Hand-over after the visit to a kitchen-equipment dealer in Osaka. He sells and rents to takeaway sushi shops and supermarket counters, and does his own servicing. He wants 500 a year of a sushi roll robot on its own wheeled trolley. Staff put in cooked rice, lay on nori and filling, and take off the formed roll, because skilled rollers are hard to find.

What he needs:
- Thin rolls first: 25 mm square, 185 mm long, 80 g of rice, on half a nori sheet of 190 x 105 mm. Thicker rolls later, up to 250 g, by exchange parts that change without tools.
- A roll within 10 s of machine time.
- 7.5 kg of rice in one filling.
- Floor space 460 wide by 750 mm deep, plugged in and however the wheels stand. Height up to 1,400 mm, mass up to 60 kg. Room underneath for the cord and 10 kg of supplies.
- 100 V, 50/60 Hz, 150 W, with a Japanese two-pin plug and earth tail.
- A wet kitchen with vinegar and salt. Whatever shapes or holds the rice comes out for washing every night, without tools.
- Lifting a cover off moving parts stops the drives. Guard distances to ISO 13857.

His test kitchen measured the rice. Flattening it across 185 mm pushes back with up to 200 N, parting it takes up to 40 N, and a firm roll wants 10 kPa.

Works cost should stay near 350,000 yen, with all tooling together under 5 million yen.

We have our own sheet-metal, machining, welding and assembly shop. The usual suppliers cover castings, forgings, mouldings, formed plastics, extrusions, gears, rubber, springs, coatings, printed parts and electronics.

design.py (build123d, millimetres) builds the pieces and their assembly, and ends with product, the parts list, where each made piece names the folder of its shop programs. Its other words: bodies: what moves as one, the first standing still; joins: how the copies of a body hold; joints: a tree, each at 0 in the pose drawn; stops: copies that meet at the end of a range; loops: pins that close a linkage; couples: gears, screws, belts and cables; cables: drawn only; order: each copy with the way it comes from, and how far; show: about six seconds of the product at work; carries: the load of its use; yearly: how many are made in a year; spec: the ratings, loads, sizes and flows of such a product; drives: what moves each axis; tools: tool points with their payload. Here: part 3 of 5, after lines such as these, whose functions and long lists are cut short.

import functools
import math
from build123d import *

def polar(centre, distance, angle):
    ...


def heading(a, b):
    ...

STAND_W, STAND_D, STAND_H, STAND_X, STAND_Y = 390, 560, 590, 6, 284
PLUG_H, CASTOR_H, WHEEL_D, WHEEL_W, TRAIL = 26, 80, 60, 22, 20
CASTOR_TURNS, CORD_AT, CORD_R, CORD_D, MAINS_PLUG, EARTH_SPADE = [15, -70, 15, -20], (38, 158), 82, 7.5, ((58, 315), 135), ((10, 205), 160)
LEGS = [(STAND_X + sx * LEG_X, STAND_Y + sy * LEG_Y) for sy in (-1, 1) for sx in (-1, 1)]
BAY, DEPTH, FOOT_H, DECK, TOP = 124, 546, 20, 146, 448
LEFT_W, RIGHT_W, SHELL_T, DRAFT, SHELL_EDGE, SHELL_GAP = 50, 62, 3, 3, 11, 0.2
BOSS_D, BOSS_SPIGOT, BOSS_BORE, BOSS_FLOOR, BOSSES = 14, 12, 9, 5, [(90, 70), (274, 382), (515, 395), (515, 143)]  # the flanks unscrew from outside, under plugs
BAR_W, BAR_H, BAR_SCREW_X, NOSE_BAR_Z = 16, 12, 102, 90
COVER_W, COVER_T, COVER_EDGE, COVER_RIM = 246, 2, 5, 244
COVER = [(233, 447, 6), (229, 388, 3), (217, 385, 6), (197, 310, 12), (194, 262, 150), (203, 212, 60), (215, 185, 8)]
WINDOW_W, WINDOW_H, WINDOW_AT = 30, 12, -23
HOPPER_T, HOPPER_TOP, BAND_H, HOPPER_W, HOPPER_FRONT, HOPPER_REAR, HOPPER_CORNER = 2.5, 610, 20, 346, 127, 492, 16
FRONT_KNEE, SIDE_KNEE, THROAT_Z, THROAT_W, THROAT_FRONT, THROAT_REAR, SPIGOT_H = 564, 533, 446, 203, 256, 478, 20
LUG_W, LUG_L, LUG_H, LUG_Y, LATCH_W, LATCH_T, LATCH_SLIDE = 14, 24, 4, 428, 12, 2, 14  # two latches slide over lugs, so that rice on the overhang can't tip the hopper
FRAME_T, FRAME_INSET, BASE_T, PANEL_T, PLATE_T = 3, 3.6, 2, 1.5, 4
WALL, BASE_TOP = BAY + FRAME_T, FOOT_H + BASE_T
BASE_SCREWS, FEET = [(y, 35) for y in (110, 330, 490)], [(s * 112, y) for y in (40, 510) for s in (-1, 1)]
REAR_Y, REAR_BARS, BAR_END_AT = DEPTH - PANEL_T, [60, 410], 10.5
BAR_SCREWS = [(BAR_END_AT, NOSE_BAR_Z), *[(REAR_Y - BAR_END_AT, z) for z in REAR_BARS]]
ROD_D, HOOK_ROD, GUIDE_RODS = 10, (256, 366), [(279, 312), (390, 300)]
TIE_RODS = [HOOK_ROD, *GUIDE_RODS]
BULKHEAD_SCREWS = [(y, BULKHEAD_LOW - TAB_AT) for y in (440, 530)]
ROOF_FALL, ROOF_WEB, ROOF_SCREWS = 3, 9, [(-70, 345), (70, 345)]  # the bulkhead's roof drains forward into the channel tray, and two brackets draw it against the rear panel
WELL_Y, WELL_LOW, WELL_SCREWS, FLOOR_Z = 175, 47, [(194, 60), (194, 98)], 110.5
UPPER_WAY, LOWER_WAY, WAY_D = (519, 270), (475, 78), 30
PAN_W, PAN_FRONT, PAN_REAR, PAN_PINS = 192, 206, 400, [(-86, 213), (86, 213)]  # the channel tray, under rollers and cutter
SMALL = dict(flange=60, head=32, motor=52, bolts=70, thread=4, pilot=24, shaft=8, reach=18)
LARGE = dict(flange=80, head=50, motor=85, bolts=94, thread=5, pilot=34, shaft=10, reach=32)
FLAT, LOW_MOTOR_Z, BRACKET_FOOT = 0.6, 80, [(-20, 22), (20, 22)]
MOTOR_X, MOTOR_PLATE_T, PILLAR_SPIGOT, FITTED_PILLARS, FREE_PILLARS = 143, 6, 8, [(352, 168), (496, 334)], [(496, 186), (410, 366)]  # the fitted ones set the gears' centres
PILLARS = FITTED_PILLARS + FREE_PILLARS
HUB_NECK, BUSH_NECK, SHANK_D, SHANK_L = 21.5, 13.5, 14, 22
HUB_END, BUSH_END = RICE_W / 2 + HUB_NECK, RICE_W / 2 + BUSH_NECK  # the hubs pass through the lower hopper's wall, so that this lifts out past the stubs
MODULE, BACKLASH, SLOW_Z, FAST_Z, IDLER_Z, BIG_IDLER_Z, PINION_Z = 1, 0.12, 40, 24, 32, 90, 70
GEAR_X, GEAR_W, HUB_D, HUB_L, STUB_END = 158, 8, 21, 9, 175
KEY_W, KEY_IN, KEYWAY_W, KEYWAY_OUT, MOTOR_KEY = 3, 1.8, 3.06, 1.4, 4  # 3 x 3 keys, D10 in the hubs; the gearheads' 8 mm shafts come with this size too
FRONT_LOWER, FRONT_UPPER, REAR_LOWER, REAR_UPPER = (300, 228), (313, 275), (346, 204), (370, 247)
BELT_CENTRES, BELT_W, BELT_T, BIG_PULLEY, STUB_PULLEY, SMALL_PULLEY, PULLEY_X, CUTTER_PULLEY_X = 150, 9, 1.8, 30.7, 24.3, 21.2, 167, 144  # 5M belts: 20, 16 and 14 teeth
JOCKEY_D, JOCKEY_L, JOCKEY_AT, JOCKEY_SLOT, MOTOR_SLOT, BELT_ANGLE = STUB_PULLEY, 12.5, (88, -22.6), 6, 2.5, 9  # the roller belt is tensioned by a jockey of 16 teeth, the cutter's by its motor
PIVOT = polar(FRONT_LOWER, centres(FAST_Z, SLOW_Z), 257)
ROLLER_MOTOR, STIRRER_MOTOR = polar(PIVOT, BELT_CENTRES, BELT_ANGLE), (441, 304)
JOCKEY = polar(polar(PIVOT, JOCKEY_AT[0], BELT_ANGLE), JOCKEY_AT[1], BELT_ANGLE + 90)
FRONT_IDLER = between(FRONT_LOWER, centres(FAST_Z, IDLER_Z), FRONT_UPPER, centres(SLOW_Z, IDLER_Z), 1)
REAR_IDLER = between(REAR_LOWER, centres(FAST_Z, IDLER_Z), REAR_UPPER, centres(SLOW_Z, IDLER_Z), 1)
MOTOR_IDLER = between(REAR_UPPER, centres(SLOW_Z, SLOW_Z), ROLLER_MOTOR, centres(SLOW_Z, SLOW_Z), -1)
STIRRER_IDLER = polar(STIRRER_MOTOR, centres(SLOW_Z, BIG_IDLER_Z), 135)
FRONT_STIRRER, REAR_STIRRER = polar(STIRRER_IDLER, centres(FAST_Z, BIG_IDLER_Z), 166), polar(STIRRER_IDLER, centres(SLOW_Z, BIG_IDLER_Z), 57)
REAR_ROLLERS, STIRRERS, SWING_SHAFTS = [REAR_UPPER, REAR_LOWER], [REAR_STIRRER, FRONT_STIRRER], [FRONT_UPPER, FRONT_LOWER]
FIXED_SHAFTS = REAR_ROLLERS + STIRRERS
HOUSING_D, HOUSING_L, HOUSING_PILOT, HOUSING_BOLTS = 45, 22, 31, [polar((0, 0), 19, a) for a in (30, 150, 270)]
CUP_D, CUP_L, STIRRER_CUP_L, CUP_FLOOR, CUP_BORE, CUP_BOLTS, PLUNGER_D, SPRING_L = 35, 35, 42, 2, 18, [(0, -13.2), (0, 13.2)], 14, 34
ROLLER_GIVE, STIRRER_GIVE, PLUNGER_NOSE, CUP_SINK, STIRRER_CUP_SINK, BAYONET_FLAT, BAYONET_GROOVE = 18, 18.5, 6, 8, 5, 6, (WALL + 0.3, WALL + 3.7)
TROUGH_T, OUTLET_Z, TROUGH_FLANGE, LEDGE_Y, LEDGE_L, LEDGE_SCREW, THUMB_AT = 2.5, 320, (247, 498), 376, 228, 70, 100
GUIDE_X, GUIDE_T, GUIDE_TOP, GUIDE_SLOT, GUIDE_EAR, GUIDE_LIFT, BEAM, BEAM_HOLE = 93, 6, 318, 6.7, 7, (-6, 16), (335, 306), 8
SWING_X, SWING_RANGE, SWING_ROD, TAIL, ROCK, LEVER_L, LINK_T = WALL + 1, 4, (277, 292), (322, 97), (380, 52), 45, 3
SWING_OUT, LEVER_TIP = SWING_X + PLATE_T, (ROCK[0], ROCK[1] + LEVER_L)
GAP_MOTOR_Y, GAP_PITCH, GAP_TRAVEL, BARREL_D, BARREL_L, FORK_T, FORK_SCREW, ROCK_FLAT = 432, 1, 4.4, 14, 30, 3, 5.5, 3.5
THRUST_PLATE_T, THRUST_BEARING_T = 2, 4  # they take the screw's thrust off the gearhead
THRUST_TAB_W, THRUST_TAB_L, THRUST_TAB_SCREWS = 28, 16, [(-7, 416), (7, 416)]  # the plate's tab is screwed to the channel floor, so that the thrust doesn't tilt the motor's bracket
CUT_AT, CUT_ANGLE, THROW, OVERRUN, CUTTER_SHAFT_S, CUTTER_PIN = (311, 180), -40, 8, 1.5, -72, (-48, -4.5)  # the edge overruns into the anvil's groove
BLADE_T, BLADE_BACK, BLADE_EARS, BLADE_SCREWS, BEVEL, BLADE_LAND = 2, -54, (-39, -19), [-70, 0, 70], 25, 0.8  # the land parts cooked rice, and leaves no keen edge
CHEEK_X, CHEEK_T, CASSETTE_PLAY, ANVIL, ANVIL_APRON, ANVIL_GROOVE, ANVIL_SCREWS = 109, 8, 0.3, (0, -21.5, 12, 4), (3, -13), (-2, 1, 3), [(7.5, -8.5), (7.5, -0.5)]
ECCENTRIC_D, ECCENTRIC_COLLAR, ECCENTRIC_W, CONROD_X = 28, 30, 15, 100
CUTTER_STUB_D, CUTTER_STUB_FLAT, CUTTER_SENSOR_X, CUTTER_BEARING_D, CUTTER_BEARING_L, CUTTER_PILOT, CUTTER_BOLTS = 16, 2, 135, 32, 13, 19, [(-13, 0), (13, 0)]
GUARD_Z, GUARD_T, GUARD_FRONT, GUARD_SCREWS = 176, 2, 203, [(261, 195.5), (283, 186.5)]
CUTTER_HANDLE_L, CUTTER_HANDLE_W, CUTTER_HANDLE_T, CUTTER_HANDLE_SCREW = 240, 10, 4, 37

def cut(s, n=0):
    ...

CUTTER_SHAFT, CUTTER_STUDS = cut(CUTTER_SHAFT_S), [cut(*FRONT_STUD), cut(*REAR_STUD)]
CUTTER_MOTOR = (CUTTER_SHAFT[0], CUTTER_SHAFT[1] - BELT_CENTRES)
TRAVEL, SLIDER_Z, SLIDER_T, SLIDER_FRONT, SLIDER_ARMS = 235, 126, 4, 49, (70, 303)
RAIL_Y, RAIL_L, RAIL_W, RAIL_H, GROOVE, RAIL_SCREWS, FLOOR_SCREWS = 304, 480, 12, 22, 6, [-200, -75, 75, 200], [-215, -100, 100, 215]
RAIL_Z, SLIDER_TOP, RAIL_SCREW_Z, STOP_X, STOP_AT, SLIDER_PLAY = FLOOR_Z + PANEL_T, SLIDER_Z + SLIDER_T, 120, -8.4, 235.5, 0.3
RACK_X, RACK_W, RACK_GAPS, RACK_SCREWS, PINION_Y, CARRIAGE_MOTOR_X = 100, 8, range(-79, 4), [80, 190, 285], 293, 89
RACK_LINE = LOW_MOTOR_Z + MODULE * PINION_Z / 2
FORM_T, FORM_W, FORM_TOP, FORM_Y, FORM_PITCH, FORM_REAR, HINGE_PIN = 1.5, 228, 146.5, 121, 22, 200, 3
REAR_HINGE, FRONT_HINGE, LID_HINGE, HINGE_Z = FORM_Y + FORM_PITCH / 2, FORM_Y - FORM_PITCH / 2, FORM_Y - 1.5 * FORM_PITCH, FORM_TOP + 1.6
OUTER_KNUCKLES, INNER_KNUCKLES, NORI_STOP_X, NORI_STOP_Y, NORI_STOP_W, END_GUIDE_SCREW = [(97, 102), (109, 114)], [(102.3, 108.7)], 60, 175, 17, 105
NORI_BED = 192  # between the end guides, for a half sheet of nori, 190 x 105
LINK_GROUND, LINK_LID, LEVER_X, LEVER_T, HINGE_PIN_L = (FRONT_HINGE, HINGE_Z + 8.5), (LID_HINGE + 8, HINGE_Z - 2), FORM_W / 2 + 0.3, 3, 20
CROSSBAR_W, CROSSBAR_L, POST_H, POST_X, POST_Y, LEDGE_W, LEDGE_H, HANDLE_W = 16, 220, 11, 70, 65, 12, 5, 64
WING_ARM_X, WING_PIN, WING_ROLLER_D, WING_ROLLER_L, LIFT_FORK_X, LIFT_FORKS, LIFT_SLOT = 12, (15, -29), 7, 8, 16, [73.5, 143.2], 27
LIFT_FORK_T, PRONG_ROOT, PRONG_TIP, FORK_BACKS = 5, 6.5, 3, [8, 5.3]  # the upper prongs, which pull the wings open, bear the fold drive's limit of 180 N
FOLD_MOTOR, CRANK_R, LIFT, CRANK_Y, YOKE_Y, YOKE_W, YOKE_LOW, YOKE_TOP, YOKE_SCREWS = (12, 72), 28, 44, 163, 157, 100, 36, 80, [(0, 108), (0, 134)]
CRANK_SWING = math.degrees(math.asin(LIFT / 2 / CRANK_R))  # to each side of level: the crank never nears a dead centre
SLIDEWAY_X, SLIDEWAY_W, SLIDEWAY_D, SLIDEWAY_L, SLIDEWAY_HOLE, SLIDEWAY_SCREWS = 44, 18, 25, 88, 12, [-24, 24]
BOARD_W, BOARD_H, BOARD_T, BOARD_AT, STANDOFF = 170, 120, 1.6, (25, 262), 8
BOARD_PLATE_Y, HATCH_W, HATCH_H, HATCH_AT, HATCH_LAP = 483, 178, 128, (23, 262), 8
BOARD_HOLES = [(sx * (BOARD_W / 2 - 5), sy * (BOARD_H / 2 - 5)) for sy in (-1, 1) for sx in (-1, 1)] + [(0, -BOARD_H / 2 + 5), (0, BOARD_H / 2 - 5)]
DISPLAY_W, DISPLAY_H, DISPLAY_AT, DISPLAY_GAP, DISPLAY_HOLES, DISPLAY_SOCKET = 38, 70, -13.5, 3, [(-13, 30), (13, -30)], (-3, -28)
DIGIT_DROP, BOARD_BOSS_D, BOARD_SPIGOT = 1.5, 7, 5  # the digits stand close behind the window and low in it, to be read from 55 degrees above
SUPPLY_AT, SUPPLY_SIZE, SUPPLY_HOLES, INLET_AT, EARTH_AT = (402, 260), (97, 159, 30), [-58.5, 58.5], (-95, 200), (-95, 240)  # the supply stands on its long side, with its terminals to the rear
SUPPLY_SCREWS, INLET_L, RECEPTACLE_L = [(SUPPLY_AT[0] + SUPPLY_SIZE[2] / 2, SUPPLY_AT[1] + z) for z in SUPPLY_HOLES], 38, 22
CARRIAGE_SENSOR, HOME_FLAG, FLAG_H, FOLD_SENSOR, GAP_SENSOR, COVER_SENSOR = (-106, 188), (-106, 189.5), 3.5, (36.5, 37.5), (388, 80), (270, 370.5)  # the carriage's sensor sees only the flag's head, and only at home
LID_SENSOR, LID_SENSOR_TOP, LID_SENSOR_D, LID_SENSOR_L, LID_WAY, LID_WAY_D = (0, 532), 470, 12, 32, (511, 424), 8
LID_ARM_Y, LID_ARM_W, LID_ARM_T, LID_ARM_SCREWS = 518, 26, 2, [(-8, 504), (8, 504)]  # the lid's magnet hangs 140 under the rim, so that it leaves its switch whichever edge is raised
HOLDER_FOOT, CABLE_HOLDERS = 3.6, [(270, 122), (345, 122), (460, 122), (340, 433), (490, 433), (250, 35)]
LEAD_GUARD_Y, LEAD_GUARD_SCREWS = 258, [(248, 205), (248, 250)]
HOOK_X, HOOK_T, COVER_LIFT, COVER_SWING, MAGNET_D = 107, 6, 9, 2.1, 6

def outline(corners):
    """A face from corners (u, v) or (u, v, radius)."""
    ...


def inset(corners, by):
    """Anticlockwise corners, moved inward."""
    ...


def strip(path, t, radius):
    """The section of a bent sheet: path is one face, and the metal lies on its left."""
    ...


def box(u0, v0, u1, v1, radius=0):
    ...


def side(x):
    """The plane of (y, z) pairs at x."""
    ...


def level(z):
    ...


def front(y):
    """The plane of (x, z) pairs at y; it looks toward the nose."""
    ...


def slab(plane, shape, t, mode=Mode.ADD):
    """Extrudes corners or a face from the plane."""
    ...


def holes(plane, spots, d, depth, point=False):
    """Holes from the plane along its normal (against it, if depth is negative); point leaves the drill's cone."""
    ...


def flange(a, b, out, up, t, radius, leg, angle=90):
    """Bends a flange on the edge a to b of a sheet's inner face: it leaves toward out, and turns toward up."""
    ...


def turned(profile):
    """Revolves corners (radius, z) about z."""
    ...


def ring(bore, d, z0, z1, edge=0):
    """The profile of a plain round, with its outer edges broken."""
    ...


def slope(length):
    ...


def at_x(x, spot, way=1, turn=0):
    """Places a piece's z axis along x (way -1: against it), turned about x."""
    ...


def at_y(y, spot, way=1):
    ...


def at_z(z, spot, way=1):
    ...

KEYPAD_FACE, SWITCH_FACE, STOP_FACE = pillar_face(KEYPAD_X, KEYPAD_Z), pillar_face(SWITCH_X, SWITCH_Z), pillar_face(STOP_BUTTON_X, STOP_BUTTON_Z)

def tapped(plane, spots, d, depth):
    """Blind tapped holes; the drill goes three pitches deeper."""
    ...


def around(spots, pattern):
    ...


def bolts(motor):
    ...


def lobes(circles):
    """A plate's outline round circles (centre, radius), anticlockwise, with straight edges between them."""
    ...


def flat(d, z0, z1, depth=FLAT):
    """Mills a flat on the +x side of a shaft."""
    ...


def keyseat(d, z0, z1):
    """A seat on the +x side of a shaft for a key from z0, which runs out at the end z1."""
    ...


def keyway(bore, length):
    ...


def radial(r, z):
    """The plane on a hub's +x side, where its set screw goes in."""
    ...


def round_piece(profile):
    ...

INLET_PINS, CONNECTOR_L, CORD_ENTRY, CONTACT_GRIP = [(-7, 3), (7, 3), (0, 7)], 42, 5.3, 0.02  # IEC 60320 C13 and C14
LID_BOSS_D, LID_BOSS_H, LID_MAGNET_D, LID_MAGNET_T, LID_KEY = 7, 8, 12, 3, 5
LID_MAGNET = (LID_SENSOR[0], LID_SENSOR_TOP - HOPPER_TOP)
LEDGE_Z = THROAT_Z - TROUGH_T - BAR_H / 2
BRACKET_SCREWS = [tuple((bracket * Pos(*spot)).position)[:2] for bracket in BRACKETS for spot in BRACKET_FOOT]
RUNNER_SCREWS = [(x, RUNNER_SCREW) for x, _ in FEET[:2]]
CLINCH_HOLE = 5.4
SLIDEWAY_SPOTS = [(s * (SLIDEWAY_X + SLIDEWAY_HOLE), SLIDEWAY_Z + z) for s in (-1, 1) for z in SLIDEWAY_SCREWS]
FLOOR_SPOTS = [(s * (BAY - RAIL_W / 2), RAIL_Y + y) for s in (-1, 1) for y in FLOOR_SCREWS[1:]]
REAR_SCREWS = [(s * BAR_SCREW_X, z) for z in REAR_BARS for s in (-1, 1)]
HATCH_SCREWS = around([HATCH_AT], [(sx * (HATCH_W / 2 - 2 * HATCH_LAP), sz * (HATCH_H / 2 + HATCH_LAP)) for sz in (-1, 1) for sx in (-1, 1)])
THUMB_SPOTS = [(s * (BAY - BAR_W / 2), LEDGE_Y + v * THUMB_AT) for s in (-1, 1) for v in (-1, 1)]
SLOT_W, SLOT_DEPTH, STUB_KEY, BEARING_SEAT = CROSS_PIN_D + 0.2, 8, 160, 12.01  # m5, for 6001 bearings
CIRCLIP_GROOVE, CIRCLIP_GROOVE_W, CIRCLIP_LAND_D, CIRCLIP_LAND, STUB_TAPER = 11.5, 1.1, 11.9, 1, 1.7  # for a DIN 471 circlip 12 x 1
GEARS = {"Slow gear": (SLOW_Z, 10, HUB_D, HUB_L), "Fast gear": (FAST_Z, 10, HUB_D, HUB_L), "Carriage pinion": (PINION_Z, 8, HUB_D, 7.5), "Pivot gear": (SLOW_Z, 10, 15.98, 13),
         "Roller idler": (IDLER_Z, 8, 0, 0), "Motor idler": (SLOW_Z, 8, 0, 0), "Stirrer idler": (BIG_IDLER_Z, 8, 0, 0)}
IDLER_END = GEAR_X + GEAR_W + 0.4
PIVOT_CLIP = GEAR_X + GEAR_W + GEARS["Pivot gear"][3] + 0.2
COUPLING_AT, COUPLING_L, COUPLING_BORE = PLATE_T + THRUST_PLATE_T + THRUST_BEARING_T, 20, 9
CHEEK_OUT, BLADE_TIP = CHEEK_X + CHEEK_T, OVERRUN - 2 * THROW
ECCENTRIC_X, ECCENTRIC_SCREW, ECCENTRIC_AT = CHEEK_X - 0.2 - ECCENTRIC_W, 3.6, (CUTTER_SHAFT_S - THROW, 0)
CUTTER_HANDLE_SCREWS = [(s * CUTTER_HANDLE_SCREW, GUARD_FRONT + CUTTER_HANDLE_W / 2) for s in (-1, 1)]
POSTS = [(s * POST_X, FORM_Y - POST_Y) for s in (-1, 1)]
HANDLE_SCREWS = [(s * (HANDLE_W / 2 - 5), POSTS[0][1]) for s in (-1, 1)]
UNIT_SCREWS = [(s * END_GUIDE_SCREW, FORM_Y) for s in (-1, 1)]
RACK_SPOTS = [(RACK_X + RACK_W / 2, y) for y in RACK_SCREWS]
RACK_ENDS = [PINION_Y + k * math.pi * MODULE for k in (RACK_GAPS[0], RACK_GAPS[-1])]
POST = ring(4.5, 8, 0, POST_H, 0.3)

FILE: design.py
def make_slider():
    """The handle bridges the gap by which it passes the lifter's forks. It draws out to the front for washing, once nose cover, size attachment and stop screws are off."""
    x, (y0, y1), gap = BAY - RAIL_W + GROOVE - SLIDER_PLAY, SLIDER_ARMS, LIFT_FORK_X + LIFT_FORK_T + 1
    half = [(88, SLIDER_FRONT, 4), (110, y0 - 4, 2), (110, y0), (x, y0), (x, y1), (PAN_W / 2 + 2, y1, 3), (PAN_W / 2 + 2, FORM_REAR, 8)]
    with BuildPart() as slider:
        slab(level(0), half + [(-p[0], *p[1:]) for p in half[::-1]], SLIDER_T)
        slab(level(0), box(-26, FORM_Y - 54, 26, FORM_Y + 63, 4), SLIDER_T, Mode.SUBTRACT)
        slab(level(0), box(-gap, SLIDER_FRONT, gap, FORM_Y), SLIDER_T, Mode.SUBTRACT)
        holes(level(0), POSTS + HANDLE_SCREWS + UNIT_SCREWS, 4, SLIDER_T)
        holes(level(0), RACK_SPOTS, 3.4, SLIDER_T)
        holes(level(0), [HOME_FLAG], 5, SLIDER_T)
    return slider.part


def make_rack():
    """Its pitch line is z = 0, and its teeth point down."""
    lean, half = math.tan(math.radians(20)), math.pi * MODULE / 4 + BACKLASH / 2
    gap = [(-half - lean * MODULE, -MODULE), (-half + 1.25 * lean * MODULE, 1.25 * MODULE), (half - 1.25 * lean * MODULE, 1.25 * MODULE), (half + lean * MODULE, -MODULE)]
    high = SLIDER_Z - RACK_LINE
    with BuildPart() as rack:
        slab(side(0), box(RACK_ENDS[0], -MODULE, RACK_ENDS[1], high), RACK_W)
        extrude([side(0) * Pos(PINION_Y + k * math.pi * MODULE, 0) * outline(gap) for k in RACK_GAPS], RACK_W, dir=(1, 0, 0), mode=Mode.SUBTRACT)
        tapped(level(high), [(RACK_W / 2, y) for y in RACK_SCREWS], 3, -6)
        holes(level(high), [(END_GUIDE_SCREW - RACK_X, FORM_Y)], 4.2, -2, point=True)
    return rack.part


def make_post():
    return round_piece(POST)


def make_nori_ledge():
    with BuildPart() as ledge:
        slab(side(2 - FORM_W / 2), box(-LEDGE_W / 2, 0, LEDGE_W / 2, LEDGE_H), FORM_W - 4)
        with Locations(*[(s * POST_X, 0, LEDGE_H) for s in (-1, 1)]):
            CounterSinkHole(2.25, 4.5, counter_sink_angle=90)
    return ledge.part


def make_handle():
    with BuildPart() as handle:
        slab(side(-HANDLE_W / 2), strip([(39, 14), (39, 0), (62, 0)], PANEL_T, PANEL_T), HANDLE_W)
        holes(level(0), HANDLE_SCREWS, 4.5, PANEL_T)
    return handle.part


# ---- Forming unit; the plates' top is z = 0
def form_plate(y0, y1, hinges):
    """A plate from y0 to y1. Each hinge (y, way it faces, own knuckles) gets curled knuckles and notches for its neighbour's."""
    slab(level(-FORM_T), box(-FORM_W / 2, y0, FORM_W / 2, y1), FORM_T)
    for y, way, own in hinges:
        radius = HINGE_Z - FORM_TOP
        for s in (-1, 1):
            for x0, x1 in (INNER_KNUCKLES if own is OUTER_KNUCKLES else OUTER_KNUCKLES):
                slab(level(-FORM_T), box(s * (x0 - 0.3), y - way * 3.3, s * (x1 + 0.3), y), FORM_T, Mode.SUBTRACT)
            for x0, x1 in own:
                slab(level(-FORM_T), box(s * x0, y - way, s * x1, y), FORM_T)
                flange((s * x0, y, 0), (s * x1, y, 0), (0, way, 0), (0, 0, 1), FORM_T, radius, 0, 270)


def lever_lands(y0, y1):
    """Both ends stand out a little, where a lever is welded on."""
    slab(level(-FORM_T), box(-LEVER_X, y0, LEVER_X, y1), FORM_T)


SEAM, WING_RIB_X, WING_RIB_H = 0.2, 88, 8


def wing_rib(y, way):
    """The edge y of a narrow plate, turned down between the knuckles against the roll's pressure."""
    root = y - way * 2 * FORM_T
    slab(level(-FORM_T), box(-WING_RIB_X - 1.5, root, WING_RIB_X + 1.5, y), FORM_T, Mode.SUBTRACT)
    flange((-WING_RIB_X, root, -FORM_T), (WING_RIB_X, root, -FORM_T), (0, way, 0), (0, 0, -1), FORM_T, FORM_T, WING_RIB_H - 2 * FORM_T)


def make_fixed_plate():
    with BuildPart() as plate:
        form_plate(FRONT_HINGE + SEAM, REAR_HINGE - SEAM, [(FRONT_HINGE, -1, INNER_KNUCKLES), (REAR_HINGE, 1, INNER_KNUCKLES)])
        lever_lands(FORM_Y - 7, FORM_Y + 7)
        holes(level(0), UNIT_SCREWS, 4.5, -FORM_T)
    return plate.part


def make_front_wing():
    with BuildPart() as plate:
        form_plate(LID_HINGE + SEAM, FRONT_HINGE - SEAM, [(LID_HINGE, -1, OUTER_KNUCKLES), (FRONT_HINGE, 1, OUTER_KNUCKLES)])
        wing_rib(LID_HINGE + SEAM, -1)
    return plate.part


def make_rear_wing():
    w = NORI_STOP_W / 2
    with BuildPart() as plate:
        form_plate(REAR_HINGE + SEAM, FORM_REAR, [(REAR_HINGE, -1, OUTER_KNUCKLES)])
        for x in (-NORI_STOP_X, NORI_STOP_X):
            slab(level(-FORM_T), box(x - w - 1.5, NORI_STOP_Y, x + w + 1.5, FORM_REAR), FORM_T, Mode.SUBTRACT)
            flange((x - w, NORI_STOP_Y, 0), (x + w, NORI_STOP_Y, 0), (0, 1, 0), (0, 0, 1), FORM_T, FORM_T, 7.5)
    return plate.part


def make_lid_plate():
    with BuildPart() as plate:
        form_plate(LID_HINGE - FORM_PITCH - 0.4, LID_HINGE - SEAM, [(LID_HINGE, 1, INNER_KNUCKLES)])
        wing_rib(LID_HINGE - SEAM, 1)
        lever_lands(LID_HINGE - 18, LID_HINGE - 4.5)
    return plate.part


def link_lever(circles, hinge, pin):
    """It sits on a hinge pin, and carries a pin of a side link."""
    with BuildPart() as lever:
        slab(side(0), lobes(circles), LEVER_T)
        holes(side(0), [hinge], HINGE_PIN + 0.3, LEVER_T)
        holes(side(0), [pin], 4, LEVER_T)
    return lever.part


def make_wing_lever():
    hinge = (LID_HINGE, HINGE_Z)
    return link_lever([((LID_HINGE - 16, FORM_TOP), 3), (LINK_LID, 4.5), (hinge, 4.5)], hinge, LINK_LID)


def make_link_post():
    hinge = (FRONT_HINGE, HINGE_Z)
    return link_lever([(hinge, 4.5), ((FRONT_HINGE + 16, FORM_TOP), 3), (LINK_GROUND, 4.5)], hinge, LINK_GROUND)


LEVER_OUT = LEVER_X + LEVER_T
LINK_PIN = [(0, LEVER_X), (1.8, LEVER_X), (2.02, LEVER_X + 0.3), (2.02, LEVER_OUT), (2.47, LEVER_OUT), (2.47, LEVER_OUT + 2.5), (4, LEVER_OUT + 2.5), (4, LEVER_OUT + 3.2), (3.7, LEVER_OUT + 3.5), (0, LEVER_OUT + 3.5)]


def make_link_pin():
    return round_piece(LINK_PIN)


def make_side_link():
    length = math.dist(LINK_GROUND, LINK_LID)
    with BuildPart() as link:
        slab(level(0), lobes([((0, 0), 4.5), ((length, 0), 4.5)]), 2)
        holes(level(0), [(0, 0), (length, 0)], 5, 2)
    return link.part


def make_wing_arm():
    """From the hinge: x outward, y up. Its heel lies on the crossbar when the wing is flat."""
    under, heel, (x, y) = FORM_TOP - FORM_T - HINGE_Z, (CROSSBAR_W - FORM_PITCH) / 2, WING_PIN
    with BuildPart() as arm:
        slab(level(-PLATE_T / 2), [(0.8, under), (heel, under - 2), (heel, -13), (x - 2, y - 4.5, 4), (x + 4.5, y - 4.5, 4), (x + 4.5, y + 4.5), (x + 3.5, under)], PLATE_T)
        holes(level(-PLATE_T / 2), [WING_PIN], 4, PLATE_T)
    return arm.part


WING_ROLLER, PIN_HEAD = ring(4.5, WING_ROLLER_D, 0, WING_ROLLER_L, 0.3), PLATE_T + WING_ROLLER_L + 0.3
PIN_ROOT_D, RIVET_D, RIVET_H = 3.98, 5, 0.6
ROLLER_PIN_BODY = [(PIN_ROOT_D / 2, PLATE_T), (2.22, PLATE_T), (2.22, PIN_HEAD), (3, PIN_HEAD), (3, PIN_HEAD + 1), (2.7, PIN_HEAD + 1.3), (0, PIN_HEAD + 1.3)]


def make_wing_roller():
    return round_piece(WING_ROLLER)


def make_roller_pin():
    """As riveted over the arm."""
    return round_piece([(0, -RIVET_H), (RIVET_D / 2, -RIVET_H), (RIVET_D / 2, 0), (PIN_ROOT_D / 2, 0), *ROLLER_PIN_BODY])


def make_crossbar():
    with BuildPart() as bar:
        slab(side(-CROSSBAR_L / 2), box(-CROSSBAR_W / 2, 0, CROSSBAR_W / 2, FORM_TOP - FORM_T - SLIDER_TOP), CROSSBAR_L)
        holes(level(0), [(x, 0) for x, _ in UNIT_SCREWS], 4.5, CROSSBAR_W)
    return bar.part


END_GUIDE_T, END_GUIDE_H, END_GUIDE_WALL = 4.5, 14, 2.8


def make_end_guide():
    """Its screw is at the origin; the upright keeps the roll's end in."""
    x = NORI_BED / 2 - END_GUIDE_SCREW
    with BuildPart() as guide:
        slab(level(0), box(x, -7.5, 6, 7.5), END_GUIDE_T)
        slab(level(0), box(x, -7.5, x + END_GUIDE_WALL, 7.5), END_GUIDE_H)
        holes(level(0), [(0, 0)], 4.5, END_GUIDE_T)
    return guide.part

# ---- Lifter
CRANK_PIN, LIFT_Z = polar(FOLD_MOTOR, CRANK_R, 180 + CRANK_SWING), HINGE_Z + WING_PIN[1]
SLIDEWAY_GROOVE = (YOKE_Y - 0.1 - WELL_Y, YOKE_Y + FRAME_T + 0.1 - WELL_Y, YOKE_W / 2 + 0.1 - SLIDEWAY_X)


def make_yoke():
    """The end of its slot stops the crank at both ends of the lift."""
    back, x, root = YOKE_Y + FRAME_T, YOKE_W / 2, YOKE_TOP - 2 * FRAME_T
    half = [(x, YOKE_LOW, 2), (x, YOKE_TOP, 2), (33, YOKE_TOP, 2), (33, root - 3, 1.4), (30, root - 3, 1.4), (30, root)]
    with BuildPart() as yoke:
        slab(front(back), half + [(-p[0], *p[1:]) for p in half[::-1]], FRAME_T)
        flange((-30, YOKE_Y, root), (30, YOKE_Y, root), (0, 0, 1), (0, -1, 0), FRAME_T, FRAME_T, 56)
        slab(front(back), lobes([((FOLD_MOTOR[0] - CRANK_R - 1, CRANK_PIN[1]), 8.1), (CRANK_PIN, 8.1)]), FRAME_T, Mode.SUBTRACT)
        holes(level(YOKE_TOP), YOKE_SCREWS, 3, -FRAME_T)
    return yoke.part


def make_size_attachment():
    """Its two forks take the wings' rollers as the carriage comes home."""
    t, x, top = LIFT_FORK_T, LIFT_FORK_X - LIFT_FORK_T, YOKE_TOP + LIFT_FORK_T
    low, high, neck = LIFT_Z - WING_ROLLER_D / 2 - 0.1, LIFT_Z + WING_ROLLER_D / 2 + 0.1, top + t + 8
    jaws = [(2, neck), (16, neck), (LIFT_SLOT, neck + 12, 4), (LIFT_SLOT, low - 1), (LIFT_SLOT - 3, low), (0, low, 3.5), (0, high, 3.5), (LIFT_SLOT - 5, high), (LIFT_SLOT - 2, high + 1), (LIFT_SLOT - 2, high + PRONG_TIP)]
    with BuildPart() as attachment:
        slab(level(YOKE_TOP), box(-x, LIFT_FORKS[0] + 2, x, LIFT_FORKS[1] + 16), t)
        for s, y, back in zip((-1, 1), LIFT_FORKS, FORK_BACKS):
            flange((s * x, y + 2, top), (s * x, y + 16, top), (s, 0, 0), (0, 0, 1), t, t, 8)
            spine = [(6, high + PRONG_ROOT, 10), (3.5 - back, high + PRONG_ROOT, 3), (-back, high - 3, 10), (-back, neck + 8, 4)]
            slab(side(s * (LIFT_FORK_X + t / 2) - t / 2), Pos(y, 0) * outline(jaws + spine), t)
        holes(level(YOKE_TOP), YOKE_SCREWS, 3.4, t)
    return attachment.part


def make_slideway():
    """Its face y = 0 lies on the well wall, and x = 0 looks at the yoke."""
    y0, y1, deep = SLIDEWAY_GROOVE
    with BuildPart() as way:
        slab(level(-SLIDEWAY_L / 2), box(0, -SLIDEWAY_D, SLIDEWAY_W, 0), SLIDEWAY_L)
        slab(level(-SLIDEWAY_L / 2), box(0, y0, deep, y1), SLIDEWAY_L, Mode.SUBTRACT)
        holes(front(0), [(SLIDEWAY_HOLE, z) for z in SLIDEWAY_SCREWS], 4.5, SLIDEWAY_D)
    return way.part


CRANK_T = 8


def crank_blank():
    """The crank before its keyway is broached."""
    with BuildPart() as crank:
        slab(level(0), lobes([((0, 0), 10), ((-CRANK_R, 0), 7)]), CRANK_T)
        holes(level(0), [(0, 0)], 8, CRANK_T)
        holes(level(0), [(-CRANK_R, 0)], 5, CRANK_T)
        holes(radial(10, CRANK_T / 2), [(0, 0)], 4, -10)
    return crank.part


def make_fold_crank():
    with BuildPart() as crank:
        add(crank_blank())
        keyway(8, CRANK_T)
    return crank.part


# ---- Cover hooks and boards
def make_cover_hook():
    a, b = inset([COVER[1], COVER[2], COVER[3], COVER[4]], COVER_T)[1:3]
    low, high = [(a[0] + (b[0] - a[0]) * (z - a[1]) / (b[1] - a[1]), z) for z in (348, 378)]
    y, z = HOOK_ROD
    with BuildPart() as hook:
        slab(side(0), [low, (y - 14, 348, 6), (y - 5.1, 357, 2), (y - 5.1, z + 5, 5.05), (y + 5.1, z + 5, 5.05), (y + 5.1, 363, 2), (y + 21, 363, 4), (y + 21, 378, 4), high], HOOK_T)
        holes(side(0), [COVER_SENSOR], MAGNET_D + 0.1, HOOK_T)
    return hook.part


def board(w, h, spots):
    with BuildPart() as card:
        slab(level(0), box(-w / 2, -h / 2, w / 2, h / 2), BOARD_T)
        holes(level(0), spots, 3.2, BOARD_T)
    return card.part


def make_controller_board():
    return board(BOARD_W, BOARD_H, BOARD_HOLES)


def make_display_board():
    return board(DISPLAY_W, DISPLAY_H, DISPLAY_HOLES)


BOARD_BOSS = [*ring(2.3, BOARD_BOSS_D, 0, DISPLAY_GAP)[:3], (BOARD_SPIGOT / 2, DISPLAY_GAP), *ring(2.3, BOARD_SPIGOT, 0, DISPLAY_GAP + SHELL_T - 0.2)[2:]]


def make_board_boss():
    """Its spigot is bonded into the flank, under the keypad."""
    return round_piece(BOARD_BOSS)


def make_display_window():
    with BuildPart() as window:
        slab(level(0), box(-WINDOW_W / 2 - 0.6, -7.6, WINDOW_W / 2 + 0.6, 7.6, 3.2), 1)
    return window.part


# ---- Bought parts, to their catalogue sizes
@functools.cache
def make_motor_case(size):
    m = {"small": SMALL, "large": LARGE}[size]
    half, end = m["flange"] / 2, -m["head"] - m["motor"]
    with BuildPart() as case:
        slab(level(0), box(-half, -half, half, half, 4), -m["head"] - 8)
        turned([(0, end), (half - 5, end), (half - 1, end + 4), (half - 1, -1), (m["pilot"] / 2, -1), (m["pilot"] / 2, 2.5), (0, 2.5)])
        holes(level(2.5), [(0, 0)], m["shaft"] + 0.06, -22.5)
        holes(level(0), bolts(m), m["thread"], -12)
    return case.part


@functools.cache
def make_motor_shaft(size, keyed=True, reach=0):
    m = {"small": SMALL, "large": LARGE}[size] | ({"reach": reach} if reach else {})
    with BuildPart() as shaft:
        turned(ring(0, m["shaft"], -19.95, m["reach"], 0.4))
        (keyseat if keyed else flat)(m["shaft"], MOTOR_KEY, m["reach"])
    return shaft.part


@functools.cache
def make_pulley(d, bore, keyed=False, flanged=True):
    rim = [(d / 2 + 2.5, 0), (d / 2 + 2.5, 1), (d / 2, 1), (d / 2, 11), (d / 2 + 2.5, 11), (d / 2 + 2.5, 12)] if flanged else [(d / 2, 0), (d / 2, 12)]
    with BuildPart() as pulley:
        turned([(bore / 2, 0), *rim, (bore / 2, 12)])
        holes(radial(d / 2, 6), [(0, 0)], 4, -d / 2)
        if keyed:
            keyway(bore, 12)
    return pulley.part


def make_belt(near, far, *jockey):
    wheels = [((0, 0), near / 2), *jockey, ((BELT_CENTRES, 0), far / 2)]
    with BuildPart() as belt:
        slab(level(0), lobes([(centre, r + BELT_T) for centre, r in wheels]), BELT_W)
        slab(level(0), lobes(wheels), BELT_W, Mode.SUBTRACT)
    return belt.part


def make_power_supply():
    w, h, t = SUPPLY_SIZE
    with BuildPart() as supply:
        slab(level(0), box(-w / 2, -h / 2, w / 2, h / 2), t)
        slab(level(16), box(-w / 2, -h / 2, w / 2 - 2, -h / 2 + 14), t, Mode.SUBTRACT)
        holes(side(w / 2), [(y, t / 2) for y in SUPPLY_HOLES], 3, -4)
    return supply.part


def make_mains_inlet():
    """IEC 60320 C14 with fuse drawer and filter, and the insulated receptacles on its tabs; z = 0 is the panel's outside."""
    with BuildPart() as inlet:
        slab(level(0), box(-15.5, -17.5, 15.5, 17.5, 2), 2.5)
        slab(level(0), box(-13.9, -15.9, 13.9, 15.9), -INLET_L)
        for receptacle in (box(-11, -6, 11, 2, 1), box(-4, 7.5, 4, 12.5, 1)):
            slab(level(-INLET_L), receptacle, -RECEPTACLE_L)
        slab(level(-PANEL_T - 0.05), box(-4, -16.4, 4, 16.4), -2)
        slab(level(2.5), [(-12, -3), (12, -3), (12, 9), (7.5, 13.5), (-7.5, 13.5), (-12, 9)], -17, Mode.SUBTRACT)
        for x, y in INLET_PINS:
            slab(level(-14.5), box(x - 1, y - 2, x + 1, y + 2), 14)
    return inlet.part


SENSOR_L = 26


def make_sensor():
    return round_piece(ring(0, 5, 0, SENSOR_L, 0.4))


def make_grommet():
    r = WAY_D / 2
    return round_piece([(r - 3, -1.5), (r + 2, -1.5), (r + 2, 0), (r, 0), (r, FRAME_T), (r + 0.7, FRAME_T), (r + 0.7, FRAME_T + 1), (r - 0.5, FRAME_T + 2.5), (r - 3, FRAME_T + 2.5)])


def make_small_grommet():
    r = LID_WAY_D / 2
    return round_piece([(2, -1.5), (r + 2, -1.5), (r + 2, 0), (r, 0), (r, FRAME_T), (r + 0.7, FRAME_T), (r + 0.7, FRAME_T + 1), (r - 0.5, FRAME_T + 2.5), (2, FRAME_T + 2.5)])


def make_foot():
    return round_piece([(5, 0), (11, 0), (13, FOOT_H), (2.25, FOOT_H), (2.25, FOOT_H - 8), (5, FOOT_H - 8)])


def make_lip_seal():
    return round_piece([(7.5, 0), (14, 0), (14, 7), (11.5, 7), (11.5, 2), (9, 2), (9, 5), (7.5, 5)])


def make_wall_seal(shaft, hole):
    """A grommet with a wiper lip, which is drawn before the shaft stretches it; z = 0 is the wall's inside."""
    r, lip, bore, t = hole / 2, shaft / 2 - 0.2, shaft / 2 + 1.2, TROUGH_T
    return round_piece([(lip, -1), (r + 2, -1), (r + 2, 0), (r, 0), (r, t), (r + 1, t), (r + 0.5, t + 1), (bore, t + 1), (bore, 0.5), (lip, 0)])


def make_ring(bore, d, h):
    return round_piece(ring(bore, d, 0, h))


def make_key(length):
    """x = 0 lies on the floor of its seat."""
    with BuildPart() as key:
        slab(level(0), box(0, -KEY_W / 2, KEY_W, KEY_W / 2), length)
    return key.part


def make_pin(d, length):
    return round_piece(ring(0, d, 0, length, d / 10))


@functools.cache
def make_screw(kind, d, length):
    """Cap, button, countersunk, tapping, thumb, knurled and set screws; the shank points to -z."""
    r, tip = d / 2, 0.12 * d
    cap = {3: 5.5, 4: 7, 5: 8.5}.get(d, 0) / 2
    heads = {"cap": [(r, 0), (cap, 0), (cap, 0.9 * d), (0.9 * cap, d), (0, d)], "button": [(r, 0), (0.95 * d, 0), (0.95 * d, 0.3 * d, 0.2 * d), (0.4 * d, 0.55 * d), (0, 0.55 * d)],
             "sunk": [(r, -0.62 * d), (1.12 * d, 0), (0, 0)], "tapping": [(r, 0), (0.95 * d, 0), (0.95 * d, 0.48 * d), (0.62 * d, 0.83 * d), (0, 0.83 * d)],
             "thumb": [(r, 0), (4, 0), (4, 3), (6, 3), (6, 7), (0, 7)], "knurled": [(r, 0), (1.5 * d, 0), (1.5 * d, d), (0, d)], "set": [(r, 0), (0, 0)], "rod": [(r, 0), (0, 0)]}
    point = [(0, -length), (0.4, -length), (r, 0.8 * d - length)] if kind == "tapping" else [(0, -length), (r - tip, -length), (r, tip - length)]
    with BuildPart() as screw:
        turned(point + heads[kind])
        if kind not in ("thumb", "knurled", "rod"):
            key = {"cap": 0.44, "set": 0.28}.get(kind, 0.33) * d
            slab(level(heads[kind][-1][1]), [polar((0, 0), key, a) for a in range(0, 360, 60)], -0.35 * d, Mode.SUBTRACT)
    return screw.part


def make_nut(d, across, h):
    with BuildPart() as nut:
        slab(level(0), [polar((0, 0), across / math.sqrt(3), a) for a in range(0, 360, 60)], h)
        holes(level(0), [(0, 0)], d, h)
    return nut.part


def make_hex_screw(d, across, head, length):
    with BuildPart() as screw:
        slab(level(0), [polar((0, 0), across / math.sqrt(3), a) for a in range(0, 360, 60)], head)
        turned([(0, -length), (0.38 * d, -length), (d / 2, 0.12 * d - length), (d / 2, 0), (0, 0)])
    return screw.part


def make_locking_nut():
    with BuildPart() as nut:
        add(make_nut(5, 8, 4.7))
        turned([(2.5, 4.7), (3.75, 4.7), (3.2, 6.2), (2.5, 6.2)])
    return nut.part


def make_blanking_plug():
    """Drawn before its shank is squeezed."""
    r = BOSS_BORE / 2
    return round_piece([(r - 1, -6), (r - 0.3, -6), (r + 0.2, -5), (r + 0.2, 0), (BOSS_SPIGOT / 2, 0), (BOSS_SPIGOT / 2, 0.4), (r, 0.8), (0, 0.8), (0, 0), (r - 1, 0)])


def make_cable_holder():
    """Its screw is at the origin; the leads run along x through its loop."""
    with BuildPart() as holder:
        slab(level(0), box(-9, -4.5, 4.5, 4.5, 1), HOLDER_FOOT)
        slab(side(-9), box(-2.5, 0, 2.5, 16.5), 4)
        slab(side(-9), box(-6, 16, 6, 37.5, 3), 4)
        slab(side(-9), box(-4.6, 17.3, 4.6, 36.2, 1.7), 4, Mode.SUBTRACT)
        holes(level(0), [(0, 0)], 4.3, HOLDER_FOOT)
    return holder.part


def make_clinch_nut():
    return round_piece([(2, -0.9), (CLINCH_HOLE / 2, -0.9), (CLINCH_HOLE / 2, 0), (3.95, 0), (3.95, 2), (2, 2)])


def make_clip(groove, d, t):
    with BuildPart() as clip:
        turned(ring(groove, d, 0, t))
        slab(level(0), box(0, -0.42 * groove, d, 0.42 * groove), t, Mode.SUBTRACT)
    return clip.part


def make_circlip():
    with BuildPart() as clip:
        turned(ring(CIRCLIP_GROOVE, 15, 0, 1))
        slab(level(0), box(0, -1, CIRCLIP_GROOVE, 1), 1, Mode.SUBTRACT)
    return clip.part


# ---- Places, from the machine's datum
ON_STAND, SIDES = Pos(0, 0, STAND_H), (-1, 1)
CASTORS = [Pos(*leg, CASTOR_H) * Rot(0, 0, turn) for leg, turn in zip(LEGS, CASTOR_TURNS)]
WHEEL_AT = at_y(0, (TRAIL, WHEEL_D / 2 - CASTOR_H))


def mesh(a, teeth_a, turn_a, b, teeth_b):
    """How far gear b is turned when it meshes with gear a."""
    way = heading(a, b)
    return (way + 180 + 180 / teeth_b - (turn_a - way) * teeth_a / teeth_b) % (360 / teeth_b)


TURN = {ROLLER_MOTOR: 0, PIVOT: 0, STIRRER_MOTOR: 0}
TRAIN = [(ROLLER_MOTOR, SLOW_Z, MOTOR_IDLER, SLOW_Z), (MOTOR_IDLER, SLOW_Z, REAR_UPPER, SLOW_Z), (REAR_UPPER, SLOW_Z, REAR_IDLER, IDLER_Z), (REAR_IDLER, IDLER_Z, REAR_LOWER, FAST_Z),
         (PIVOT, SLOW_Z, FRONT_LOWER, FAST_Z), (FRONT_LOWER, FAST_Z, FRONT_IDLER, IDLER_Z), (FRONT_IDLER, IDLER_Z, FRONT_UPPER, SLOW_Z),
         (STIRRER_MOTOR, SLOW_Z, STIRRER_IDLER, BIG_IDLER_Z), (STIRRER_IDLER, BIG_IDLER_Z, REAR_STIRRER, SLOW_Z), (STIRRER_IDLER, BIG_IDLER_Z, FRONT_STIRRER, FAST_Z)]
for driver, driver_z, follower, follower_z in TRAIN:
    TURN[follower] = mesh(driver, driver_z, TURN[driver], follower, follower_z)


def shaft(spot, x=0, way=1):
    return at_x(x, spot, way, TURN[spot])


def in_cutter(x, spot=(0, 0), way=1, turn=0):
    return at_x(x, cut(*spot), way, CUT_ANGLE + turn)


SHAFTS = [(spot, WALL) for spot in FIXED_SHAFTS] + [(spot, SWING_OUT) for spot in SWING_SHAFTS]
SHAFT_NAMES = ["rear upper roller", "rear lower roller", "rear stirrer", "front stirrer", "front upper roller", "front lower roller"]
MOTORS = {"Roller": shaft(ROLLER_MOTOR, MOTOR_X), "Stirrer": shaft(STIRRER_MOTOR, MOTOR_X), "Gap": at_y(GAP_MOTOR_Y, (0, LOW_MOTOR_Z), -1), "Cutter": at_x(-BAY, CUTTER_MOTOR, -1),
          "Carriage": at_x(CARRIAGE_MOTOR_X, (PINION_Y, LOW_MOTOR_Z), 1, 90), "Fold": at_y(WELL_Y + PLATE_T, FOLD_MOTOR, -1)}
KEYED_SHAFTS = [MOTORS["Carriage"], MOTORS["Fold"] * Rot(0, 0, CRANK_SWING)]
SLOW_GEARS = [shaft(spot, GEAR_X) for spot in (REAR_UPPER, REAR_STIRRER, FRONT_UPPER)] + [shaft(spot, GEAR_X + GEAR_W, -1) for spot in (ROLLER_MOTOR, STIRRER_MOTOR)]
FAST_GEARS = [shaft(spot, GEAR_X) for spot in (REAR_LOWER, FRONT_STIRRER, FRONT_LOWER)]
PINION = at_x(RACK_X + RACK_W, (PINION_Y, LOW_MOTOR_Z), -1, 90)
BIG_PULLEYS = [shaft(spot, PULLEY_X) for spot in (ROLLER_MOTOR, PIVOT)]
CUTTER_DRIVE = at_x(0, CUTTER_SHAFT, -1, 90)
SMALL_PULLEYS = [at_x(-CUTTER_PULLEY_X, CUTTER_MOTOR, -1), CUTTER_DRIVE * Pos(0, 0, CUTTER_PULLEY_X)]
ECCENTRICS = [in_cutter(s * ECCENTRIC_X, ECCENTRIC_AT, s, 180) for s in SIDES]
COUPLING_PLACE, CRANK = MOTORS["Gap"] * Pos(0, 0, COUPLING_AT), at_y(CRANK_Y + CRANK_T, FOLD_MOTOR, -1) * Rot(0, 0, CRANK_SWING)
WING_ARMS = [Plane((s * WING_ARM_X, y, HINGE_Z), x_dir=(0, s, 0), z_dir=(s, 0, 0)).location for s, y in zip(SIDES, (FRONT_HINGE, REAR_HINGE))]
BOARD, DISPLAY = at_y(BOARD_PLATE_Y + STANDOFF, BOARD_AT) * Rot(0, 0, 180), KEYPAD_FACE.location * Pos(0, DISPLAY_AT, -SHELL_T - DISPLAY_GAP - BOARD_T)
INLET = at_y(DEPTH, INLET_AT) * Rot(0, 0, 180)
STUD_ENDS = [at_x(IDLER_END, spot) for spot in (REAR_IDLER, FRONT_IDLER, MOTOR_IDLER, STIRRER_IDLER)]
SENSORS = {"carriage": at_z(SLIDER_Z - FLAG_H - 1, CARRIAGE_SENSOR, -1), "fold": at_y(YOKE_Y + FRAME_T + 1, FOLD_SENSOR), "gap": at_x(-WALL, GAP_SENSOR), "beam out": at_x(-112, BEAM, -1),
           "beam in": at_x(112, BEAM), "cutter": CUTTER_DRIVE * radial(CUTTER_STUB_D / 2 + 1, CUTTER_SENSOR_X).location, "cover": at_x(HOOK_X + HOOK_T + 3, COVER_SENSOR), "lid": at_z(LID_SENSOR_TOP, LID_SENSOR, -1)}
NECKS = [shaft(spot, HUB_END - HUB_NECK) for spot, _ in SHAFTS]
WALL_SEALS = {s: [Pos(s * (THROAT_W / 2 + slope(z - THROAT_Z)), y, z) * Rot(0, s * (90 + DRAFT), 0) for y, z in STIRRERS] for s in SIDES}
SUPPLY = Plane((SUPPLY_SIZE[0] / 2 - BAY, *SUPPLY_AT), x_dir=(-1, 0, 0), z_dir=(0, 1, 0)).location
LATCHES, LID = [Pos(*spot, THROAT_Z) for spot in THUMB_SPOTS[1::2]], Pos(0, 0, HOPPER_TOP + 0.06)


def outside(way, spots, x=WALL):
    return [at_x(way * x, spot, way) for spot in spots]


def set_screws(hubs, seat, length, z):
    """Set screws whose tips bear on a key or a shaft's flat, seat from its axis."""
    return [hub * radial(seat + length, z).location for hub in hubs]


FRAME_SPOTS = [*BASE_SCREWS, *BAR_SCREWS, *TIE_RODS, *BULKHEAD_SCREWS, *WELL_SCREWS, *[(LEDGE_Y + s * LEDGE_SCREW, LEDGE_Z) for s in SIDES]]
KEY_OUT = KEY_W - KEY_IN
# Set screws, and screws that turn or shake (studs, crank pin, fork, levers, thrust tab, blade, rack, size attachment), are set with medium threadlocker.
FIXINGS = {  # group: its standard part, and the place of each
    "left frame": ("Button screw M4x10", outside(-1, FRAME_SPOTS)),
    "right frame": ("Button screw M4x10", outside(1, FRAME_SPOTS)),
    **{f"{name} rail": ("Button screw M4x12", outside(s, [(RAIL_Y + y, RAIL_SCREW_Z) for y in RAIL_SCREWS])) for name, s in zip(("left", "right"), SIDES)},
    "nose cover": ("Button screw M4x10", [at_y(-SHELL_T, (s * BAR_SCREW_X, NOSE_BAR_Z), -1) for s in SIDES]),
    "runners": ("Button screw M4x10", [at_z(FOOT_H, spot, -1) for spot in RUNNER_SCREWS]),
    "swing rod": ("Button screw M4x10", [*outside(-1, [SWING_ROD], SWING_OUT), *outside(1, [SWING_ROD], SWING_OUT)]),
    "rock levers": ("Button screw M4x8", [*outside(-1, [ROCK], SWING_OUT + 1), *outside(1, [ROCK], SWING_OUT + 1)]),
    "rear panel": ("Button screw M4x8", [at_y(DEPTH, spot) for spot in REAR_SCREWS]),
    "roof": ("Button screw M4x6", [at_y(DEPTH, spot) for spot in ROOF_SCREWS]),
    "stops": ("Knurled screw M3x20", [at_z(RAIL_Z + RAIL_H, (s * (BAY + STOP_X), RAIL_Y + v * STOP_AT)) for v in SIDES for s in SIDES]),
    "floor": ("Button screw M3x8", [at_z(FLOOR_Z, spot, -1) for spot in FLOOR_SPOTS]),
    "fork": ("Button screw M4x10", [at_z(ROCK[1] + ROCK_FLAT + FORK_T, (s * FORK_SCREW, ROCK[0])) for s in SIDES]),
    "blade": ("Button screw M4x10", [in_cutter(x, (CUTTER_PIN[0], BLADE_T / 2)) * Rot(-90, 0, 0) for x in BLADE_SCREWS]),
    "brackets": ("Button screw M4x6", [at_z(FOOT_H, spot, -1) for spot in BRACKET_SCREWS]),
    "attachment": ("Knurled screw M3x8", [at_z(YOKE_TOP + LIFT_FORK_T, spot) for spot in YOKE_SCREWS]),
    "handle": ("Button screw M4x6", [at_z(SLIDER_TOP + PANEL_T, spot) for spot in HANDLE_SCREWS]),
    "front feet": ("Button screw M4x20", [at_z(FOOT_H - 8, spot, -1) for spot in FEET[:2]]),
    "rear feet": ("Button screw M4x12", [at_z(FOOT_H - 8, spot, -1) for spot in FEET[2:]]),
    "forming unit": ("Long thumb screw", [at_z(FORM_TOP + END_GUIDE_T, spot) for spot in UNIT_SCREWS]),
    "ledge": ("Countersunk screw M4x20", [at_z(SLIDER_TOP + POST_H + LEDGE_H, spot) for spot in POSTS]),
    "rack": ("Button screw M3x8", [at_z(SLIDER_TOP, spot) for spot in RACK_SPOTS]),
    "board": ("Button screw M3x6", [BOARD * Pos(*spot, BOARD_T) for spot in BOARD_HOLES]),
    "supply": ("Button screw M3x6", outside(-1, SUPPLY_SCREWS)),
    **{f"{name} motor": (f"{head} screw M4x12", [MOTORS[name] * Pos(*spot, grip) for spot in bolts(SMALL)])
       for name, head, grip in (("Gap", "Cap", PLATE_T + THRUST_PLATE_T), ("Cutter", "Cap", FRAME_T + 0.8), ("Carriage", "Cap", PLATE_T), ("Fold", "Button", PLATE_T))},
    "slot washers": ("Washer M4", [MOTORS["Cutter"] * Pos(*spot, FRAME_T) for spot in bolts(SMALL)]),
    "cutter studs": ("Button screw M4x10", [*outside(-1, CUTTER_STUDS), *outside(1, CUTTER_STUDS)]),
    "cutter bearing": ("Cap screw M3x16", outside(-1, around([CUTTER_SHAFT], CUTTER_BOLTS), WALL + CUTTER_BEARING_L)),
    "anvil": ("Button screw M4x16", [in_cutter(s * CHEEK_OUT, spot, s) for s in SIDES for spot in ANVIL_SCREWS]),
    "finger guard": ("Button screw M4x12", [*outside(-1, GUARD_SCREWS, CHEEK_OUT), *outside(1, GUARD_SCREWS, CHEEK_OUT)]),
    "cutter handle": ("Button screw M3x6", [at_z(GUARD_Z + GUARD_T + CUTTER_HANDLE_T, spot) for spot in CUTTER_HANDLE_SCREWS]),
    "home flag": ("Hex screw M5x6", [at_z(SLIDER_Z, HOME_FLAG, -1)]),
    "lead guard": ("Button screw M4x6", outside(1, LEAD_GUARD_SCREWS, WALL + PANEL_T)),
    "cable holders": ("Button screw M4x6", outside(1, CABLE_HOLDERS, WALL + HOLDER_FOOT)),
    "hatch": ("Button screw M4x6", [at_y(DEPTH + PANEL_T, spot) for spot in HATCH_SCREWS]),
    "thrust tab": ("Button screw M4x6", [at_z(RAIL_Z, spot) for spot in THRUST_TAB_SCREWS]),
    "slideways": ("Cap screw M4x30", [at_y(WELL_Y - SLIDEWAY_D, spot, -1) for spot in SLIDEWAY_SPOTS]),
    "fixed cups": ("Cap screw M3x30", outside(-1, around(REAR_ROLLERS, CUP_BOLTS), WALL + CUP_L - CUP_SINK)),
    "stirrer cups": ("Cap screw M3x40", outside(-1, around(STIRRERS, CUP_BOLTS), WALL + STIRRER_CUP_L - STIRRER_CUP_SINK)),
    "swing cups": ("Cap screw M3x30", outside(-1, around(SWING_SHAFTS, CUP_BOLTS), SWING_OUT + CUP_L - CUP_SINK)),
    "fixed housings": ("Cap screw M3x25", outside(1, around(FIXED_SHAFTS, HOUSING_BOLTS), WALL + HOUSING_L)),
    "swing housings": ("Cap screw M3x25", outside(1, around(SWING_SHAFTS, HOUSING_BOLTS), SWING_OUT + HOUSING_L)),
    "large motors": ("Cap screw M5x16", outside(1, around([ROLLER_MOTOR, STIRRER_MOTOR], bolts(LARGE)), MOTOR_X + MOTOR_PLATE_T)),
    "crank pin": ("Cap screw M5x16", [at_y(YOKE_Y - 1, CRANK_PIN, -1)]),
    "pillar feet": ("Button screw M5x12", [at_x(BAY - 1.2, spot, -1) for spot in PILLARS]),
    "pillar heads": ("Button screw M5x12", outside(1, PILLARS, MOTOR_X + MOTOR_PLATE_T + 1.2)),
    "foot washers": ("Large washer M5", [at_x(BAY, spot, -1) for spot in PILLARS]),
    "head washers": ("Large washer M5", outside(1, PILLARS, MOTOR_X + MOTOR_PLATE_T)),
    "jockey": ("Button screw M5x45", [at_x(IDLER_END + JOCKEY_L, JOCKEY)]),
    "jockey nut": ("Nut M5", [at_x(MOTOR_X - 1, JOCKEY, -1)]),
    "frame stud": ("Cap screw M5x50", [STUD_ENDS[0] * Pos(0, 0, 1)]),

    "stud nut": ("Locking nut M5", [at_x(BAY, REAR_IDLER, -1)]),
    "swing stud": ("Cap screw M5x40", [STUD_ENDS[1] * Pos(0, 0, 2)]),
    "plate studs": ("Cap screw M5x25", [end * Pos(0, 0, 2.8) for end in STUD_ENDS[2:]]),
    "stud locks": ("Wedge washer M5", [end * Pos(0, 0, 1) for end in STUD_ENDS[2:]]),
    "stud washers": ("Washer M5", STUD_ENDS),
    "jockey washer": ("Washer M5", [at_x(MOTOR_X, JOCKEY, -1)]),
    "swing washer": ("Washer M5", [STUD_ENDS[1] * Pos(0, 0, 1)]),  # it keeps the screw's tip inside the swing plate, clear of the frame
    "lever washers": ("Large washer M4", [*outside(-1, [ROCK], SWING_OUT), *outside(1, [ROCK], SWING_OUT)]),
    "flanks": ("Button screw M4x8", [*outside(-1, BOSSES, WALL + BOSS_FLOOR), *outside(1, BOSSES, WALL + BOSS_FLOOR)]),
    "flank plugs": ("Blanking plug", [*outside(-1, BOSSES, BAY + LEFT_W), *outside(1, BOSSES, BAY + RIGHT_W)]),
    "display": ("Tapping screw 2.9x6.5", [DISPLAY * Pos(*spot) * Rot(180, 0, 0) for spot in DISPLAY_HOLES]),
    "lid arm": ("Tapping screw 2.9x9.5", [LID * at_z(-LID_ARM_T, spot, -1) for spot in LID_ARM_SCREWS]),
    "lid magnet": ("Button screw M3x6", [LID * at_y(LID_ARM_Y + LID_MAGNET_T, LID_MAGNET)]),
    "lower hopper": ("Thumb screw", [at_z(THROAT_Z, spot) for spot in THUMB_SPOTS[::2]]),
    "latches": ("Thumb screw", [latch * Pos(0, 0, LATCH_T) for latch in LATCHES]),
    "stub keys": ("Key 14", [shaft(spot) * Pos(5 - KEY_IN, 0, STUB_KEY) for spot, _ in SHAFTS]),
    "small motor keys": ("Key 14", [place * Pos(4 - KEY_IN, 0, MOTOR_KEY) for place in KEYED_SHAFTS]),
    "large motor keys": ("Key 28", [MOTORS[name] * Pos(5 - KEY_IN, 0, MOTOR_KEY) for name in ("Roller", "Stirrer")]),
    "slow gears": ("Set screw M4x4", set_screws(SLOW_GEARS, 5 + KEY_OUT, 4, GEAR_W + HUB_L / 2)),
    "fast gears": ("Set screw M4x4", set_screws(FAST_GEARS, 5 + KEY_OUT, 4, GEAR_W + HUB_L / 2)),
    "pinion": ("Set screw M4x5", set_screws([PINION], 4 + KEY_OUT, 5, GEAR_W + GEARS["Carriage pinion"][3] / 2)),
    "motor pulley": ("Set screw M4x6", set_screws(BIG_PULLEYS[:1], 5 + KEY_OUT, 6, 6)),  # each pulley's screw ends 0.8 or more under the floor of the teeth
    "pivot pulley": ("Set screw M4x5", set_screws(BIG_PULLEYS[1:], GEARS["Pivot gear"][2] / 2 - FLAT, 5, 6)),
    "small pulleys": ("Set screw M4x4", set_screws(SMALL_PULLEYS, 4 - FLAT, 4, 6)),
    "coupling": ("Set screw M4x4", set_screws([COUPLING_PLACE], 4 - FLAT, 4, COUPLING_BORE / 2)),
    "crank": ("Set screw M4x4", set_screws([CRANK], 4 + KEY_OUT, 4, CRANK_T / 2)),
    "eccentrics": ("Set screw M4x8", set_screws(ECCENTRICS, 4 - FLAT - THROW, 8, ECCENTRIC_SCREW)),
    "base nuts": ("Clinch nut", [at_x(s * (BAY - BASE_T), spot, -s) for s in SIDES for spot in BASE_SCREWS] + [at_z(BASE_TOP, spot) for spot in FEET[2:]]),
    "bulkhead nuts": ("Clinch nut", [at_x(s * (BAY - PANEL_T), spot, -s) for s in SIDES for spot in BULKHEAD_SCREWS]),
    "guard nuts": ("Clinch nut", [at_x(s * (CHEEK_X - GUARD_T), spot, -s) for s in SIDES for spot in GUARD_SCREWS]),
    "hatch nuts": ("Clinch nut", [at_y(REAR_Y, spot, -1) for spot in HATCH_SCREWS]),
    "roof nuts": ("Clinch nut", [at_y(REAR_Y - PANEL_T, spot, -1) for spot in ROOF_SCREWS]),
    "tab nuts": ("Clinch nut", [at_z(FLOOR_Z - THRUST_PLATE_T, spot, -1) for spot in THRUST_TAB_SCREWS]),
    "stub clips": ("Circlip", [shaft(spot, plate + 20.02) for spot, plate in SHAFTS]),
    "pivot clip": ("E-clip 8", [at_x(PIVOT_CLIP + 0.02, PIVOT)]),
    "conrod clips": ("E-clip 6", [in_cutter(s * (CONROD_X + 4.22), CUTTER_PIN, s, 180) for s in SIDES]),
    "lid sensor": ("Sensor nut M12", [at_z(THROAT_Z, LID_SENSOR), at_z(THROAT_Z - PANEL_T, LID_SENSOR, -1)]),
